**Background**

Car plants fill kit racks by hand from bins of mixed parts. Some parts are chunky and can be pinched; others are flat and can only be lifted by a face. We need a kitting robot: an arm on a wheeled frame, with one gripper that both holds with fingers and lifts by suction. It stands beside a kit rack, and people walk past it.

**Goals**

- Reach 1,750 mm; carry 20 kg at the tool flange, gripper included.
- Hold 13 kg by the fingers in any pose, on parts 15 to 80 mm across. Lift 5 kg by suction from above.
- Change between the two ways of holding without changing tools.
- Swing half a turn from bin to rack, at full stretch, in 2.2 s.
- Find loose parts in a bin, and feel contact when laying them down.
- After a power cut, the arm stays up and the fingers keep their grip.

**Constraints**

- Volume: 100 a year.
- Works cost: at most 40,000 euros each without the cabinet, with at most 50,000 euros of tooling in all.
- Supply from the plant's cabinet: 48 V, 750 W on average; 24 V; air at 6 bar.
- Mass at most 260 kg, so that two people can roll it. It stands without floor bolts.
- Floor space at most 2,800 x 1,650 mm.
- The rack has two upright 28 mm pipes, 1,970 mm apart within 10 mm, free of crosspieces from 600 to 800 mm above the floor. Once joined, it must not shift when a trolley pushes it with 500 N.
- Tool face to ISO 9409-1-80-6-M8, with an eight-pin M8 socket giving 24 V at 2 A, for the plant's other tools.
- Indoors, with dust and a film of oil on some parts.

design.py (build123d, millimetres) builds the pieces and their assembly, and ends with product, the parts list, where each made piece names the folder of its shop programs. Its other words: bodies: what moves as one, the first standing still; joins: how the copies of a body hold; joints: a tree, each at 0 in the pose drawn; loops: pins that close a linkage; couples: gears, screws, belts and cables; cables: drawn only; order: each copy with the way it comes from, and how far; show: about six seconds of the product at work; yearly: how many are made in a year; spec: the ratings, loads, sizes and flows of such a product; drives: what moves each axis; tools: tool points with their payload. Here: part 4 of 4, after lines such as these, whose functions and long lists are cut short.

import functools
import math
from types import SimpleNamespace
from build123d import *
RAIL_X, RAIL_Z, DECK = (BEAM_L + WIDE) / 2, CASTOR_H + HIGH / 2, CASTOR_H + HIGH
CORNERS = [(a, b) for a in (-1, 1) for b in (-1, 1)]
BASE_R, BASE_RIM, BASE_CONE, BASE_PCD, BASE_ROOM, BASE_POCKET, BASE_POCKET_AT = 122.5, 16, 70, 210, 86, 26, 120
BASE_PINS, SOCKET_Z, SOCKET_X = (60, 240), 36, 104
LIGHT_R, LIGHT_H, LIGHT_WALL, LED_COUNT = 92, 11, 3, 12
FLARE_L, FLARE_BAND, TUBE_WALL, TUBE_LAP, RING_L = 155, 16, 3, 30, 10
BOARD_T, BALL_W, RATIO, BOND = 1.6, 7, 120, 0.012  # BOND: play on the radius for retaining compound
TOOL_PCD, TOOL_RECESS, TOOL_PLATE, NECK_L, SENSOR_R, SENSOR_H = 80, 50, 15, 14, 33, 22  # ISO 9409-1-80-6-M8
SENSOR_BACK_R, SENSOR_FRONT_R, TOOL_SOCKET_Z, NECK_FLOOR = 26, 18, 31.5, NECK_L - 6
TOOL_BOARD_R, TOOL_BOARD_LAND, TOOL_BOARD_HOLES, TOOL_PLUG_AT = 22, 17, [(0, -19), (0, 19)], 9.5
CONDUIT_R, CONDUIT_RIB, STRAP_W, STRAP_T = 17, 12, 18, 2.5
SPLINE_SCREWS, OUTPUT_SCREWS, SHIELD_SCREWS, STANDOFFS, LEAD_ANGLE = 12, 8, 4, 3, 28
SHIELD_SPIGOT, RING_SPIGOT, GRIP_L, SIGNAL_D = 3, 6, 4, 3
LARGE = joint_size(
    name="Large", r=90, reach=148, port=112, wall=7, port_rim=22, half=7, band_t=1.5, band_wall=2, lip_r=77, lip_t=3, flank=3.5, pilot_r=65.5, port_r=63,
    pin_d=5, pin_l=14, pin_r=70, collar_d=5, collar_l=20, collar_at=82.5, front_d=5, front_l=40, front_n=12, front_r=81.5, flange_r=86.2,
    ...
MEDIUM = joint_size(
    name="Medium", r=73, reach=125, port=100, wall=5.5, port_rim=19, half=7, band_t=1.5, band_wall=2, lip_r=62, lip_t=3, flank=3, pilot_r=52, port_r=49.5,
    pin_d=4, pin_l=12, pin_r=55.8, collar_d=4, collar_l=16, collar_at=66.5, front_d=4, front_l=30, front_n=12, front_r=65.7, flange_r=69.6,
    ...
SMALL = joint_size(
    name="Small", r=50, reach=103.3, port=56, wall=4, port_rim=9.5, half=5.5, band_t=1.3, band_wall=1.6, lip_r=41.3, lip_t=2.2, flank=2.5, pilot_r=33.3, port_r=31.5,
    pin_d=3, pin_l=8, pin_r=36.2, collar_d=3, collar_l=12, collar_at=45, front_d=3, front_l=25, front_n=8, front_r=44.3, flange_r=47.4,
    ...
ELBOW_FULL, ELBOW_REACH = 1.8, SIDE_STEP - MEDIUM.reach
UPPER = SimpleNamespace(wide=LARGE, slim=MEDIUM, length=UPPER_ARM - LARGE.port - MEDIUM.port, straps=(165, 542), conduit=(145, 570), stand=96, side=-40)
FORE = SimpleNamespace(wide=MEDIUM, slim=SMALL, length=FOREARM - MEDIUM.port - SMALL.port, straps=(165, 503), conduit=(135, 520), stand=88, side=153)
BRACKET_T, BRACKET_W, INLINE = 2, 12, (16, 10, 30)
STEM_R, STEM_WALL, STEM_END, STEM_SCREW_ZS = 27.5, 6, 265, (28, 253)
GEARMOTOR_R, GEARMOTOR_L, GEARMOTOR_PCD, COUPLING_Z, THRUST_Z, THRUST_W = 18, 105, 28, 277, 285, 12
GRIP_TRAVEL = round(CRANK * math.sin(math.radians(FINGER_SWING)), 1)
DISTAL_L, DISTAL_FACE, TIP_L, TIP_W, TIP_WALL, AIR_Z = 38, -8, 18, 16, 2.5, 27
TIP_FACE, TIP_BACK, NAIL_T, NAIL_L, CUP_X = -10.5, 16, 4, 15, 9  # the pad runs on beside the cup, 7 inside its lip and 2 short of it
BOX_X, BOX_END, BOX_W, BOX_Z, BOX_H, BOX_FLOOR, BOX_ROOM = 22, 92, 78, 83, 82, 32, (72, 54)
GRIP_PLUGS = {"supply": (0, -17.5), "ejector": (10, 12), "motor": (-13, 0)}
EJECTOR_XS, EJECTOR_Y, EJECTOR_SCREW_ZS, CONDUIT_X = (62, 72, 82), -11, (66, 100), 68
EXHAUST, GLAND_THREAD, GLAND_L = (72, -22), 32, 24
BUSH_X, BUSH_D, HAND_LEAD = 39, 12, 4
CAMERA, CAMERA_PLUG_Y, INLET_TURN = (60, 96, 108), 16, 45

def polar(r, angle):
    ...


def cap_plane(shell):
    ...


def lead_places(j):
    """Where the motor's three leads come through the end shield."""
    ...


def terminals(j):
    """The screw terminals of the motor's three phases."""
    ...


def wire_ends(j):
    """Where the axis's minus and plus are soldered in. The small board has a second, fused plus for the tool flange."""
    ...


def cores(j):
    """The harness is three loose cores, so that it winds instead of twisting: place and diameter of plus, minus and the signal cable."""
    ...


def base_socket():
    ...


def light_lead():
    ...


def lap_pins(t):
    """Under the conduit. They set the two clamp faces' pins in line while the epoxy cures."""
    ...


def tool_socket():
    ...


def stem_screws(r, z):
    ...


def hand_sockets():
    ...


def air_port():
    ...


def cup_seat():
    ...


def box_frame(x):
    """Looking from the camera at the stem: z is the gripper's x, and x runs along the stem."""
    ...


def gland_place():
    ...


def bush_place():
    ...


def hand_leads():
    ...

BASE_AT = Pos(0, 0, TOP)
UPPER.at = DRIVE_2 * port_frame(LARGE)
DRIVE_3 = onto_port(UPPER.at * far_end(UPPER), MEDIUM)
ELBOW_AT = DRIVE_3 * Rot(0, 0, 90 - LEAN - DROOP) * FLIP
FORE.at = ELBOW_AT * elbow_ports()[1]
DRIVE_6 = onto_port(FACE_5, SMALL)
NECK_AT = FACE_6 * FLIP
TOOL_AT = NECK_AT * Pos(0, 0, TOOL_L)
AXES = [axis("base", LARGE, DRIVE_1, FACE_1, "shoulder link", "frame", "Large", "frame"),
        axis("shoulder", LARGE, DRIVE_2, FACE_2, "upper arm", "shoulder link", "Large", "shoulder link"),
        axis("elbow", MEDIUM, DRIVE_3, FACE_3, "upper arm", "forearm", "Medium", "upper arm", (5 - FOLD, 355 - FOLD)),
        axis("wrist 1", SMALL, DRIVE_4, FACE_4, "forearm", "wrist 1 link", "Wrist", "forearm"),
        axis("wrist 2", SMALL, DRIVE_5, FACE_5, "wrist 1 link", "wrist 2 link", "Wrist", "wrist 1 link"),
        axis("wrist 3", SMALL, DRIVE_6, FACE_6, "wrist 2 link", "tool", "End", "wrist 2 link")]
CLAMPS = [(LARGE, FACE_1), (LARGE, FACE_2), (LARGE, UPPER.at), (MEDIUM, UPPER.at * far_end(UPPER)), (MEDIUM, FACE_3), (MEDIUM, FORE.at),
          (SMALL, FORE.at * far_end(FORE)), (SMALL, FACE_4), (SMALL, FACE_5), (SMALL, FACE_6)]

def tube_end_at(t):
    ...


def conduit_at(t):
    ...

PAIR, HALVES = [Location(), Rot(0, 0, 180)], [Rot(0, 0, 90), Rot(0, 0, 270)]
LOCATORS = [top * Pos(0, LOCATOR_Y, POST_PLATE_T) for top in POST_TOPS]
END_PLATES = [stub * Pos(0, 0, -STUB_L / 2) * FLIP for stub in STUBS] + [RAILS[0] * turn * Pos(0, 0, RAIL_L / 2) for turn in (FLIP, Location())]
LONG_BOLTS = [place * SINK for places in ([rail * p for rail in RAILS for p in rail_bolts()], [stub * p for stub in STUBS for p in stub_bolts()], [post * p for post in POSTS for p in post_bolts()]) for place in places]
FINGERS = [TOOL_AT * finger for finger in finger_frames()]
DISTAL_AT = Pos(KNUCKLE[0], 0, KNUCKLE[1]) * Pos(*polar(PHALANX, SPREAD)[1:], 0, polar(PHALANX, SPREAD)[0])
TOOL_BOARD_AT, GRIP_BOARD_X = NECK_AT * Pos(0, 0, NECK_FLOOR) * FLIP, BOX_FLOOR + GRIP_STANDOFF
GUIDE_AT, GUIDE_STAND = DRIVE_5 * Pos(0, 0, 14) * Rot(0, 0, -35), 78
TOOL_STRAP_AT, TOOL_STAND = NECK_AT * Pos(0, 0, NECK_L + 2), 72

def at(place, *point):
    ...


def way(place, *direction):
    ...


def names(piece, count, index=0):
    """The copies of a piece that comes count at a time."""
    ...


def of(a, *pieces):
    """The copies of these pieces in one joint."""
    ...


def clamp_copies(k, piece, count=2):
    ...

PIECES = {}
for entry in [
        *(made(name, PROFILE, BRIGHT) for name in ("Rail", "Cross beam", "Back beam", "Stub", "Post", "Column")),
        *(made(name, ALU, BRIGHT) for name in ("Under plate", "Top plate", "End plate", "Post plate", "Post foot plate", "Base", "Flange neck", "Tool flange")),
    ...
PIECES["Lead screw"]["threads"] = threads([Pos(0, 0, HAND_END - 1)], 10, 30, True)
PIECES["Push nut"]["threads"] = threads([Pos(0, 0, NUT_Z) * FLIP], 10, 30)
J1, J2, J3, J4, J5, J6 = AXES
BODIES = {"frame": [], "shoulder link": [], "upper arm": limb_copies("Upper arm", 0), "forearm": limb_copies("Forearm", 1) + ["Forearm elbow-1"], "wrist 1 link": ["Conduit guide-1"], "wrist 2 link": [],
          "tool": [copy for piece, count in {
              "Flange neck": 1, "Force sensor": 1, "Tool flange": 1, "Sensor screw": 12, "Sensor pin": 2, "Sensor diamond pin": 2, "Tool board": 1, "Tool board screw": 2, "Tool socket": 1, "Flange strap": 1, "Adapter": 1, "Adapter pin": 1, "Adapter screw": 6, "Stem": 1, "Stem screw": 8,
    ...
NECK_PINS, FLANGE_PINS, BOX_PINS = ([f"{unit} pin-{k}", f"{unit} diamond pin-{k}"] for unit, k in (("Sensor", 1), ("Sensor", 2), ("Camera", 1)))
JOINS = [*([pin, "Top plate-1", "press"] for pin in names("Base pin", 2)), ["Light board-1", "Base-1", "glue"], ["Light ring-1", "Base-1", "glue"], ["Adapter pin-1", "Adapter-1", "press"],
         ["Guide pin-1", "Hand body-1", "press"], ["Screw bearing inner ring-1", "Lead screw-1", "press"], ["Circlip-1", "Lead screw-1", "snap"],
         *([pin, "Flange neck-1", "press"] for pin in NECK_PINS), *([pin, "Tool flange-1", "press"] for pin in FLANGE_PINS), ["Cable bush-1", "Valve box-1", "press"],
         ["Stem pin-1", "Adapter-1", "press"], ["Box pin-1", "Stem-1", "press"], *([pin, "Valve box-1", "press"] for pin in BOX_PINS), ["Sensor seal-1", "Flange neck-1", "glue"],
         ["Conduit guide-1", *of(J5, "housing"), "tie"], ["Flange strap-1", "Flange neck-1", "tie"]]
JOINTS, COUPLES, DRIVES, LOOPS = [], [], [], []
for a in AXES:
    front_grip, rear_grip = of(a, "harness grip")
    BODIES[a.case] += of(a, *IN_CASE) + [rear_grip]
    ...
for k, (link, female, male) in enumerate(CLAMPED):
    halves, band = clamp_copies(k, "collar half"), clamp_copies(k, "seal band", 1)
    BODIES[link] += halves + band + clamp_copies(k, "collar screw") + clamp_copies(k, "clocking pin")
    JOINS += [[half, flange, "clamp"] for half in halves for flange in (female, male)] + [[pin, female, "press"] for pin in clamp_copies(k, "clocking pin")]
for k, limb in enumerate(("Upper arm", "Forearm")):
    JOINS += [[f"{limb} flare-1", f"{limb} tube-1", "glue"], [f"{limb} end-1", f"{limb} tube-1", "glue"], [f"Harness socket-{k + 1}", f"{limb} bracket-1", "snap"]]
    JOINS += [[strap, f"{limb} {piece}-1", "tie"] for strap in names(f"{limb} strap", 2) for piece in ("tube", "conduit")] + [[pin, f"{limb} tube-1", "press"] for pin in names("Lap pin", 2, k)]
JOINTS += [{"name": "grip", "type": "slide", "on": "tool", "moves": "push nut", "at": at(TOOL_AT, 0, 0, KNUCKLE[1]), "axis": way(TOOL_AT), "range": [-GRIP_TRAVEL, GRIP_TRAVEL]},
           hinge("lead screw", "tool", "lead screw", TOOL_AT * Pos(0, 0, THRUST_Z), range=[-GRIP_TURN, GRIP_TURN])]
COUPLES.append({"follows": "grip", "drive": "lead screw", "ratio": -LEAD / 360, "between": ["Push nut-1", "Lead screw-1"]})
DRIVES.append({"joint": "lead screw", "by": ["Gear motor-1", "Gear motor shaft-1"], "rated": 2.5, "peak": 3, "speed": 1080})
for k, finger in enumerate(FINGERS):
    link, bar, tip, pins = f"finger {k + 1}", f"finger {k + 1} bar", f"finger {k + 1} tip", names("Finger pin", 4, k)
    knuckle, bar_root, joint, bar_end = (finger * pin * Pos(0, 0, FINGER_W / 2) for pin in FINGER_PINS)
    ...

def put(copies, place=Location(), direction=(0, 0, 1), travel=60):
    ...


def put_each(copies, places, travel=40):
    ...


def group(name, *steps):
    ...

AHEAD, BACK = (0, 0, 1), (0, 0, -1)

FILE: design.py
def joint_steps(a):
    """The drive is built and closed on the bench, with anaerobic sealant on the faces of retainer, flange, hub and flexspline, and then slid into its housing."""
    rear, front = (lambda *pieces: put(of(a, *pieces), a.drive, travel=220)), (lambda *pieces: put(of(a, *pieces), a.drive, BACK, 220))
    (inner, outer), (case_seal, motor_seal), (front_grip, rear_grip) = (of(a, f"ball bearing {ring} ring") for ring in ("inner", "outer")), of(a, "spline seal"), of(a, "harness grip")

    def built(name, direction, first, *steps):
        return [group(f"{a.name} {name}", {"put": of(a, first)}, *steps), put(f"@{a.name} {name}", a.drive, direction, 220)]

    drive = group(a.name + " drive", {"put": of(a, "motor housing")}, rear("stator", "windings"),
                  *built("shaft", AHEAD, "rotor shaft", rear("rotor"), put([inner[0], outer[0]], a.drive, BACK), put([inner[1], outer[1]], a.drive)),  # on a mandrel through its bore, against the magnets' pull
                  rear("end shield"), rear("shield screw"), rear("lead sleeve"), rear("brake", "brake disc"), rear("standoff"), front("wave generator"), put(motor_seal, a.drive, BACK),
                  *built("cup", BACK, "centre tube", front("output dowel"), rear("V ring"), front("liner"), front("flexspline")),  # over the wave generator, in plain view; the circular spline then meshes on the oval
                  front("circular spline"), put(case_seal, a.drive, BACK), front("gear case"), front("spline screw"),
                  *built("hub", BACK, "output hub", front("main bearing inner ring", "main bearing outer ring")), *built("retainer", BACK, "bearing retainer", front("shaft seal")),
                  front("output flange"), front("output screw"), rear("motor encoder ring"), rear("output encoder ring"), rear("heat sink"), rear("sink screw"), rear("gap pad"),
                  *built("board", AHEAD, "drive board", front("read head")), rear("board screw"), put(rear_grip, a.drive), put(front_grip, a.drive, BACK))
    return group(a.name + " joint", {"put": of(a, "housing")}, drive, put(f"@{a.name} drive", a.drive, BACK, 220), front("front screw"))


def cap_steps(a):
    cap = group(a.name + " cap", {"put": of(a, "cap")}, {"put": of(a, "cap seal"), "in_place": "opened"})  # stretched into its groove
    return [cap, put(f"@{a.name} cap", a.drive * cap_plane(a.shell).location, travel=20)]


def pin_step(k):
    return put(clamp_copies(k, "clocking pin"), CLAMPS[k][1], travel=20)


def collar_steps(k):
    j, face = CLAMPS[k]
    sides = [face * turn for turn in HALVES]
    return [*(put(half, side, (0, 1, 0), 2 * j.r) for half, side in zip(clamp_copies(k, "collar half"), sides)), *(put(one, side, (0, 1, 0), j.r) for one, side in zip(clamp_copies(k, "collar screw"), sides)),
            {"put": clamp_copies(k, "seal band", 1), "in_place": "opened"}]  # a closed band, stretched over the collar


def onto_recess(k, name, steps):
    """The piece that comes has the spigot."""
    return [pin_step(k), steps, put(name, CLAMPS[k][1]), *collar_steps(k)]


def onto_spigot(k, name, steps):
    """The piece that comes has the recess, and brings the pins."""
    steps["steps"].append(pin_step(k))
    return [steps, put(name, CLAMPS[k][1], BACK), *collar_steps(k)]


def tube_steps(limb, k, t):
    end = tube_end_at(t)
    return group(limb, {"put": [f"{limb} end-1"]}, put(f"{limb} bracket-1", end), put(names("Bracket screw", 2, k), end), put(f"Harness socket-{k + 1}", end, BACK), put(f"{limb} tube-1", end), put(f"{limb} flare-1", end),
                 put(names("Lap pin", 2, k), t.at * lap_pins(t)[0], travel=20))


def finger_steps(k, finger):
    pins, out, side = names("Finger pin", 4, k), (1, 0, 0), (0, -1, 0)
    tip = group(f"fingertip {k + 1}", {"put": [f"Distal link-{k + 1}"]}, put(f"Fingertip-{k + 1}", finger), put([f"Suction cup-{k + 1}", f"Cup fitting-{k + 1}"], finger),
                put(f"Finger air inlet-{k + 1}", finger, out))
    bushed = [group(f"{piece} {k + 1}", {"put": names(piece, 1, k)}, put(names("Finger bush", 4, k)[n::2], finger, side, 12)) for n, piece in enumerate(("Proximal link", "Finger bar"))]
    return [*(step for link in bushed for step in (link, put("@" + link["group"], finger, out))), put(pins[:2], finger, side, 24), tip, put(f"@fingertip {k + 1}", finger), put(pins[2:], finger, side, 24)]


def frame_steps():
    bolts, nuts = names("Frame bolt", len(LONG_BOLTS)), names("Slot nut", 16)
    steps = [{"put": ["Cross beam-1", "Cross beam-2", "Back beam-1"]}]
    for k, side in enumerate((-1, 1)):
        steps += [put(f"Rail-{k + 1}", direction=(side, 0, 0)), put(bolts[12 * k:12 * k + 12], direction=(side, 0, 0), travel=140)]
    for k, (_, end) in enumerate(CORNERS):
        near, far = nuts[4 * k:4 * k + 4:2], nuts[4 * k + 1:4 * k + 4:2]
        steps += [put(pair, direction=(0, end, 0), travel=130) for pair in ((near, far) if end > 0 else (far, near))]
    steps += [*(put([f"Castor-{k}", f"Castor wheel-{k}"], direction=BACK) for k in (1, 2, 3, 4)), put(names("Castor screw", 16), direction=BACK, travel=110)]
    for k, side in enumerate((-1, 1)):
        steps += [put(f"Stub-{k + 1}", direction=(0, side, 0)), put(bolts[24 + 4 * k:28 + 4 * k], direction=(0, side, 0), travel=140),
                  put(f"Post-{k + 1}", direction=(1, 0, 0)), put(bolts[32 + 4 * k:36 + 4 * k], direction=(1, 0, 0), travel=140)]
    for k, plate in enumerate(END_PLATES):
        steps += [put(f"End plate-{k + 1}", plate), put(names("End plate screw", 4, k), plate)]
    steps += [put(names("Post plate", 2)), put(names("Post plate screw", 8)), put(names("Rack locator", 2)), put(names("Locator screw", 8))]
    for k, locator in enumerate(LOCATORS):
        steps += [put(f"Clamp cap-{k + 1}", locator, (0, 1, 0)), put(names("Clamp bolt", 2, k), locator, (0, -1, 0))]
    steps += [put(names("Post foot plate", 2), direction=BACK), put(names("Post foot screw", 4), direction=BACK)]
    for k in (2, 3):
        steps += [group(f"post foot {k - 1}", {"put": [f"Levelling foot-{k}"]}, put(f"Foot lock nut-{k}")), put(f"@post foot {k - 1}", direction=BACK)]
    foot = group("foot", {"put": ["Levelling foot-1"]}, put("Foot lock nut-1"))
    return steps + [put(names("Column", 4)), put("Under plate-1", direction=BACK),
                    put(names("Column bolt", 8), direction=BACK, travel=140), foot, put("@foot", direction=BACK), put("Top plate-1"), put(names("Top plate screw", 12)), put(names("Base pin", 2))]


OUT, ACROSS = (1, 0, 0), (0, 1, 0)
TOOL_FLANGE = group(
    "tool flange", {"put": ["Flange neck-1"]}, put(NECK_PINS, NECK_AT), put("Force sensor-1", NECK_AT), put(names("Sensor screw", 6), NECK_AT, BACK), put("Sensor seal-1", NECK_AT),
    group("tool face", {"put": ["Tool flange-1"]}, put(FLANGE_PINS, NECK_AT, BACK), put("Tool socket-1", NECK_AT, ACROSS)), put("@tool face", NECK_AT), put(names("Sensor screw", 6, 1), NECK_AT),
    put("Tool board-1", NECK_AT, BACK), put(names("Tool board screw", 2), NECK_AT, BACK))
SCREW_UNIT = group("screw with bearing", {"put": ["Lead screw-1"]}, put(["Screw bearing inner ring-1", "Screw bearing outer ring-1"], TOOL_AT, travel=80), put("Circlip-1", TOOL_AT))  # pressed on the bench, with the screw's collar on the anvil
GRIPPER = group(
    "gripper", {"put": ["Hand body-1"]}, put(["Gear motor-1", "Gear motor shaft-1"], TOOL_AT, BACK), put(names("Gear motor screw", 4), TOOL_AT, travel=80),
    SCREW_UNIT, put("@screw with bearing", TOOL_AT, travel=80), put("Set screw-1", TOOL_AT, ACROSS), put("Guide sleeve-1", TOOL_AT), put("Push nut-1", TOOL_AT),
    put("Guide pin-1", TOOL_AT, ACROSS), put("Palm-1", TOOL_AT), put(names("Palm screw", 3), TOOL_AT), *(step for k, finger in enumerate(FINGERS) for step in finger_steps(k, finger)),
    put("Grease nipple-1", TOOL_AT, ACROSS), put(names("Hand socket", 2), TOOL_AT, OUT), put("Stem-1", TOOL_AT, BACK, 130), put("Box pin-1", TOOL_AT, OUT), *put_each(names("Stem screw", 4, 1), [TOOL_AT * place for place in stem_screws(0, 0)]))
ORDER = [
    *frame_steps(), put("Base-1"), put(names("Base bolt", 6), travel=90), put("Base socket-1", direction=OUT), put("Light board-1"), put("Light ring-1"),
    *onto_recess(0, "@base joint", joint_steps(J1)), *onto_recess(1, "@shoulder joint", joint_steps(J2)), *onto_recess(2, "@Upper arm", tube_steps("Upper arm", 0, UPPER)),
    *onto_spigot(3, "@elbow joint", joint_steps(J3)), *onto_spigot(4, "@elbow casting", group("elbow casting", {"put": ["Forearm elbow-1"]})), *onto_recess(5, "@Forearm", tube_steps("Forearm", 1, FORE)),
    *onto_spigot(6, "@wrist 1 joint", joint_steps(J4)), *onto_spigot(7, "@wrist 2 joint", joint_steps(J5)), *onto_spigot(8, "@wrist 3 joint", joint_steps(J6)),
    *onto_spigot(9, "@tool flange", TOOL_FLANGE),
    *(step for a in AXES for step in cap_steps(a)),
    group("adapter", {"put": ["Adapter-1"]}, put("Adapter pin-1", TOOL_AT, BACK), put("Stem pin-1", TOOL_AT)), put("@adapter", TOOL_AT), put(names("Adapter screw", 6), TOOL_AT), GRIPPER, put("@gripper", TOOL_AT), *put_each(names("Stem screw", 4), [TOOL_AT * place for place in stem_screws(0, 0)]),
    group("valve box", {"put": ["Valve box-1"]}, put("Conduit fitting-1", TOOL_AT, BACK), put(BOX_PINS, TOOL_AT, OUT)),
    *(put(copies, TOOL_AT, OUT, 90) for copies in ("@valve box", names("Box screw", 2), names("Gripper standoff", 4), "Gripper board-1", names("Gripper board screw", 4), "Ejector-1")),
    put(names("Ejector screw", 2), TOOL_AT, (0, -1, 0)), put(["Silencer-1", "Cable bush-1"], TOOL_AT, travel=35), put("Camera-1", TOOL_AT, OUT), put(names("Camera screw", 4), TOOL_AT, (-1, 0, 0), 90),
    *({"put": copies, "in_place": "wound"} for copies in (names("Upper arm strap", 2), names("Forearm strap", 2), ["Conduit guide-1"], ["Flange strap-1"])),
    *({"put": [f"{limb} conduit-1"], "in_place": "threaded"} for limb in ("Upper arm", "Forearm"))]


# ---------------------------------------------------------------- cables
def via(body, place, point, direction):
    return [body, at(place, *point), way(place, *Vector(direction).normalized())]


def back(points):
    return [[body, point, [-v for v in direction]] for body, point, direction in points[::-1]]


def cable(d, finish, *points):
    return {"d": d, "finish": finish, "through": list(points)}


def harness(j, path):
    """path gives the points of plus, minus and the signal cable by their number."""
    return [cable(d, finish, *path(k)) for k, ((_, d), finish) in enumerate(zip(cores(j), (HARNESS, "black rubber", "grey rubber")))]


def hoop(a, start, end, rise):
    """Up through the board at start, over, and down onto it."""
    (x0, y0), (x1, y1), top = start, end, a.j.board_z + BOARD_T
    crown = top + rise + math.dist(start, end) / 2
    return [via(a.case, a.drive, (x0, y0, top + rise), AHEAD), via(a.case, a.drive, ((x0 + x1) / 2, (y0 + y1) / 2, crown), (x1 - x0, y1 - y0, 0)),
            via(a.case, a.drive, (x1, y1, top + rise), BACK), via(a.case, a.drive, (x1, y1, top), BACK)]


def up_the_axis(a, k):
    """From the grip in the output flange through the centre tube and the board's grip."""
    core, end = cores(a.j)[k][0], wire_ends(a.j)[-1] if a is J6 and k == 0 else a.j.axis_ends[k]
    return [*(via(a.output, a.drive, (*core, a.j.recess_z + z), AHEAD) for z in (-1, GRIP_L)), *hoop(a, core, end, (2, 2, 7)[k])]


def from_port_plug(a, k):
    (x, y), z = a.j.port_ends[k], a.j.board_z + BOARD_T + 3.5
    return [via(a.case, a.drive, (x, y, z), OUT), via(a.case, a.drive, (a.j.board_r - 4, y + (0.5, 0.5, 3)[k], z - 0.5), (1, 0.3, -0.2))]


def side_by_side(k):
    return 5 * (1 - k)


def along_tube(body, t, k):
    return [via(body, t.at, (side_by_side(k), 0, z), AHEAD) for z in (30, t.length - 2 * RING_L - INLINE[2] / 2)]


def from_socket(body, t, k):
    return via(body, t.at, (side_by_side(k), 0, t.length - 2 * RING_L + INLINE[2] / 2), AHEAD)


def motor_leads(a):
    """Three single cores with ring lugs, and the brake's pair."""
    j, top, bend_r, leads = a.j, a.j.board_z + BOARD_T, 3.4 * a.j.lead, []
    for (x, y), terminal in zip(lead_places(j), terminals(j)):
        run = (Vector(terminal) - Vector(x, y)).normalized()
        leads.append(cable(j.lead, "orange rubber", via(a.case, a.drive, (x, y, j.stack_end + j.winding), AHEAD), via(a.case, a.drive, (x, y, top - 3), AHEAD),
                           via(a.case, a.drive, (x + bend_r * run.X, y + bend_r * run.Y, top - 3 + bend_r), run), via(a.case, a.drive, (*terminal, top + 5), run)))
    beside = polar(j.lead_at + j.lead / 2 + 1.2, LEAD_ANGLE - 6)
    brake = [via(a.case, a.drive, (*polar(j.brake_r, LEAD_ANGLE - 15), j.brake_z + j.brake_t / 2), (*polar(1, LEAD_ANGLE), 0.6)), via(a.case, a.drive, (*beside, j.board_z), AHEAD)]
    return leads + [cable(1.5, "blue rubber", *brake, *hoop(a, beside, j.brake_end, 8))]


def gearmotor_leads(k):
    """From the gripper's board down beside the stem to a socket on the hand, and from that to the motor's back."""
    ((_, y), d), socket, stand = hand_leads()[k], TOOL_AT * hand_sockets()[k], 14 + 10 * k
    outside = cable(d, "black rubber", via("tool", TOOL_AT, (BUSH_X, y, BOX_Z + GRIP_PLUGS["motor"][0]), AHEAD), via("tool", TOOL_AT * bush_place(), (0, y, 2), AHEAD),
                    via("tool", socket, (stand, 0, 5 + stand), (-1, 0, 0)), via("tool", socket, (0, 0, 5), BACK))
    inside = cable(2, "black rubber", via("tool", socket, (0, 0, -5), BACK), via("tool", socket, (9, y / 2, -14.8), (1, 0, 0)),
                   via("tool", TOOL_AT, (GEARMOTOR_R + 1.5, y / 2, STEM_END - GEARMOTOR_L + 15), BACK), via("tool", TOOL_AT, (GEARMOTOR_R - 1, y / 2, STEM_END - GEARMOTOR_L + 5), (-0.5, 0, -1)))
    return [outside, inside]


def round_wrist(angle, z, fall):
    return via("wrist 2 link", DRIVE_6 * Rot(0, 0, angle), (SMALL.r + CONDUIT_R + 5, 0, z), (0, -1, -fall))


def conduit_end(body, t, k):
    return via(body, conduit_at(t), (t.stand, 0, t.conduit[k] - 2 * k * CONDUIT_RIB / 3), AHEAD)


def air_tube(k, x, *between):
    inlet = FINGERS[k] * DISTAL_AT * air_port()
    return cable(6, "white plastic", via("tool", TOOL_AT, (x, EJECTOR_Y, BOX_Z + 31), AHEAD), via("tool", TOOL_AT, (x, EJECTOR_Y, BOX_Z + BOX_H / 2 + 6), AHEAD),
                 *(via("tool", TOOL_AT, point, direction) for point, direction in between), via(f"finger {k + 1} tip", inlet, (22, 0, 10), (-1, 0, 0)), via(f"finger {k + 1} tip", inlet, (6, 0, 10), (-1, 0, 0)))


FLOOR, HARNESS, SLEEVE, BOX_TOP = Location(), "red rubber", "black plastic", BOX_Z - BOX_H / 2
# 48 V from the control cabinet, which holds the fuses, the braking resistor and the earth: 16 A on average, 30 A for minutes, 60 A for seconds; the controller shares that out among the axes.
#   Base cable, base socket, and the harness from board to board: 4 mm2 and 60 A plugs as far as the elbow, then 1.5 mm2 and 30 A plugs behind a 20 A fuse on the elbow's board.
#   Each length is soldered to its board and tested on the bench; its plugs pass the liner. Its signal cable has the RS-485 pair and the ENABLE pair.
#   A TVS array guards the RS-485 pair at each plug of the drive boards and of the gripper board.
#   Each drive board: three-phase bridge (rated and peak: 49 and 58 A large, 28 and 41 A medium, 14 and 20 A small), with screw terminals for the motor's leads of 4, 2.5 and 1 mm2;
#   a thermistor; 3.3 V for the three read heads soldered to it; two switches in series for its 48 V brake, which the processor reads back.
#   The stop button opens the cabinet's contactors and ENABLE. Without ENABLE each bridge loses its gate supply and each brake its second switch, whatever the processor does.
#   The tool board ends the harness, behind a 2 A fuse on the last drive board, and makes 24 V, 2.5 A for the force sensor, which takes at most 0.5 A and passes 2 A on to the tool socket.
#   Its 48 V plug has five pins and its 24 V plug four, so that the two can't be swapped.
#   The light board has a pair of its own through the base socket, fused at 0.5 A.
# 24 V and air at 6 bar from the cabinet, in the outer conduit: 5 A, fused and cut by the same contactors, for the gripper board (bridge for the gear motor, 3.5 A, its encoder's inputs,
#   the ejector's valves and switches; the screw keeps the grip and the check valves the vacuum), and 1.5 A, fused, for the camera.
CABLES = [
    cable(12, "#2c4a8c rubber", via("frame", BASE_AT * base_socket(), (0, 0, 24), AHEAD), via("frame", FLOOR, (260, -5, DECK + 85), (1, 0, -0.45)), via("frame", FLOOR, (480, -5, DECK + 30), (1, 0, -0.05)),
          via("frame", FLOOR, (RAIL_X + 70, 0, DECK + 50), (1, 0.1, 0)), via("frame", FLOOR, (RAIL_X + 110, 10, DECK - 10), BACK)),
    *harness(LARGE, lambda k: [via("frame", BASE_AT * base_socket(), (side_by_side(k), 0, -12), BACK), via("frame", BASE_AT, (40, side_by_side(k), SOCKET_Z), (-1, 0, 0)), *up_the_axis(J1, k)]),
    cable(2, HARNESS, via("frame", BASE_AT * base_socket(), (0, 5, -12), BACK), via("frame", BASE_AT, (50, 0, BASE_CONE - 12), AHEAD), via("frame", BASE_AT * light_lead(), (0, 0, -15), AHEAD),
          via("frame", BASE_AT * light_lead(), (0, 0, -1.5), AHEAD), via("frame", BASE_AT, (LIGHT_R - 9.3, -9, BASE_CONE + BOARD_T + 1.5), (-0.1, -1, 0))),
    *harness(LARGE, lambda k: from_port_plug(J1, k) + up_the_axis(J2, k)),
    *harness(LARGE, lambda k: from_port_plug(J2, k) + along_tube("upper arm", UPPER, k)),
    *harness(LARGE, lambda k: [from_socket("upper arm", UPPER, k), *back(from_port_plug(J3, k))]),
    *harness(MEDIUM, lambda k: [*back(up_the_axis(J3, k)), via("forearm", ELBOW_AT, (0, side_by_side(k), ELBOW_REACH - 60), AHEAD), via("forearm", ELBOW_AT, (60, side_by_side(k), ELBOW_REACH), OUT),
                                *along_tube("forearm", FORE, k)]),
    *harness(SMALL, lambda k: [from_socket("forearm", FORE, k), *back(from_port_plug(J4, k))]),
    *harness(SMALL, lambda k: back(from_port_plug(J5, k) + up_the_axis(J4, k))),
    *harness(SMALL, lambda k: back(from_port_plug(J6, k) + up_the_axis(J5, k))),
    *harness(SMALL, lambda k: [*back(up_the_axis(J6, k)), via("tool", TOOL_BOARD_AT, (-TOOL_PLUG_AT - 2, 0.6 * side_by_side(k), BOARD_T + 2.5), (-1, 0, 0))]),
    cable(2.5, HARNESS, via("tool", TOOL_BOARD_AT, (TOOL_PLUG_AT + 2, 0, BOARD_T + 2.5), (-1, 0, 0)), via("tool", NECK_AT, (2, 0, NECK_L), AHEAD), via("tool", NECK_AT, (0, -6, NECK_L + 10), (0, -0.8, 1))),
    cable(2.5, HARNESS, via("tool", NECK_AT, (0, 6, TOOL_SOCKET_Z - 5), ACROSS), via("tool", NECK_AT, (0, SENSOR_R - 2, TOOL_SOCKET_Z - 5), ACROSS), via("tool", NECK_AT * tool_socket(), (0, 0, -5), (0, 0, 1))),
    *(lead for a in AXES for lead in motor_leads(a)),
    cable(2 * CONDUIT_R, SLEEVE, via("frame", FLOOR, (RAIL_X + 60, 30, DECK + CONDUIT_R + 2), (-1, 0, 0.15)), via("frame", FLOOR, (400, 30, DECK + 55), (-1, 0, 0.15)), via("frame", FLOOR, (240, 35, DECK + 110), (-1, 0.1, 0.6)),
          via("frame", BASE_AT, (110, 95, 55), (-0.75, 0.6, 0.25)), via("frame", BASE_AT, (-40, 140, 65), (-1, -0.25, 0.1)), via("shoulder link", BASE_AT, (-150, 10, 165), (-0.2, -0.8, 0.75)), conduit_end("upper arm", UPPER, 0)),
    cable(2 * CONDUIT_R, SLEEVE, conduit_end("upper arm", UPPER, 1), via("upper arm", DRIVE_3, (112, -95, -10), (0, 0, -1)), via("forearm", ELBOW_AT, (75, 75, ELBOW_REACH + 115), (0.35, -1, 0.25)),
          via("forearm", ELBOW_AT, (150, -55, ELBOW_REACH + 85), (0.8, -0.35, -0.5)), conduit_end("forearm", FORE, 0)),
    cable(2 * CONDUIT_R, SLEEVE, conduit_end("forearm", FORE, 1), via("wrist 1 link", GUIDE_AT, (GUIDE_STAND, 0, 0), BACK), round_wrist(185, 90, 0.3), round_wrist(105, 58, 0.55),
          via("tool", TOOL_STRAP_AT, (TOOL_STAND, 0, 0), AHEAD), via("tool", TOOL_AT * gland_place(), (0, 0, GLAND_L), BACK), via("tool", TOOL_AT * gland_place(), (0, 0, 6), BACK)),
    *(cable(5, "black rubber", via("tool", TOOL_STRAP_AT, (TOOL_STAND + 10, y / 4, -45), (0.8, 0, 0.6)), via("tool", TOOL_AT, (BOX_END + CAMERA[0] / 2 - 6, y, BOX_TOP - 14), AHEAD)) for y in (-CAMERA_PLUG_Y, CAMERA_PLUG_Y)),
    cable(6, "white plastic", via("tool", TOOL_AT, (CONDUIT_X + 4, EJECTOR_Y + 3, BOX_TOP - 6), AHEAD), via("tool", TOOL_AT, (CONDUIT_X + 4, EJECTOR_Y + 3, BOX_Z - 25), AHEAD)),
    cable(4, "black rubber", via("tool", TOOL_AT, (CONDUIT_X + 3, 9, BOX_TOP - 6), AHEAD), via("tool", TOOL_AT, (CONDUIT_X + 3, 9, BOX_TOP + 9), AHEAD), via("tool", TOOL_AT, (CONDUIT_X + 3, 18, BOX_Z - 18), AHEAD),
          via("tool", TOOL_AT * box_frame(GRIP_BOARD_X + BOARD_T), (*GRIP_PLUGS["supply"], 10), BACK), via("tool", TOOL_AT * box_frame(GRIP_BOARD_X + BOARD_T), (*GRIP_PLUGS["supply"], 0), BACK)),
    cable(2.5, "black rubber", via("tool", TOOL_AT * box_frame(GRIP_BOARD_X + BOARD_T), (*GRIP_PLUGS["ejector"], 0), AHEAD), via("tool", TOOL_AT, (EJECTOR_XS[0] - 5, EJECTOR_Y, BOX_Z + GRIP_PLUGS["ejector"][0]), OUT)),
    *gearmotor_leads(0), *gearmotor_leads(1),
    air_tube(0, EJECTOR_XS[2], ((58, 50, 250), (-0.2, 0.5, 1)), ((18, 82, 380), (-0.15, 0, 1))),
    air_tube(1, EJECTOR_XS[0], ((12, -50, 225), (-0.7, -0.1, 1)), ((-62, -48, 375), (-0.15, 0.05, 1))),
    air_tube(2, EJECTOR_XS[1], ((72, -30, 260), (0, -0.15, 1)), ((68, -42, 380), (-0.1, -0.1, 1)))]

product = {
    "name": "Kitting robot with hybrid suction and finger gripper",
    "yearly": 100,  # picking cells for car plants, built to order
    "pieces": PIECES, "bodies": BODIES, "joins": JOINS, "joints": JOINTS, "couples": COUPLES, "loops": LOOPS, "drives": DRIVES, "cables": CABLES, "order": ORDER,
    "tools": [{"on": "Tool flange-1", "at": at(TOOL_AT, 0, 0, (DISTAL_AT.position.Z + DISTAL_L + (TIP_L + NAIL_L) / 2)), "payload_kg": 13}],  # at the fingertips; the flange bears 20 kg with the gripper
    "show": [{"move": {"lead screw": -700, "shoulder": 8, "elbow": 25}, "seconds": 1},
             {"move": {"base": 180, "shoulder": -10, "elbow": 35, "wrist 1": -35, "wrist 2": 15, "wrist 3": 90}, "seconds": 2},
             {"move": {"elbow": 22, "wrist 2": 0, "lead screw": 700}, "seconds": 1.4},
             {"move": {"base": 0, "shoulder": 8, "elbow": 25, "wrist 1": 0, "wrist 3": 0}, "seconds": 2},
             {"move": {"shoulder": 0, "elbow": 0, "lead screw": 0}, "seconds": 1}],
    "spec": {"grams": 225000, "volts": 48, "watts": 750, "mates": [["Tool flange-1", "PCD 80"], ["Base-1", "PCD 210"]],
             "work": [{"drive": "lead screw", "by": "motor", "out": "grip", "travel": 2 * GRIP_TRAVEL, "newtons": 2000, "rated": 2500}],  # about 170 N at each fingertip
             "loads": [{"on": "Tool flange-1", "newtons": 200}],
             "flows": [{"of": "air", "bar": 0.85, "in": at(finger * DISTAL_AT * air_port(), 12, 0, 10), "out": at(finger * DISTAL_AT * cup_seat(), 0, 0, 8), "bore": 2}
                       for finger in FINGERS]},
}
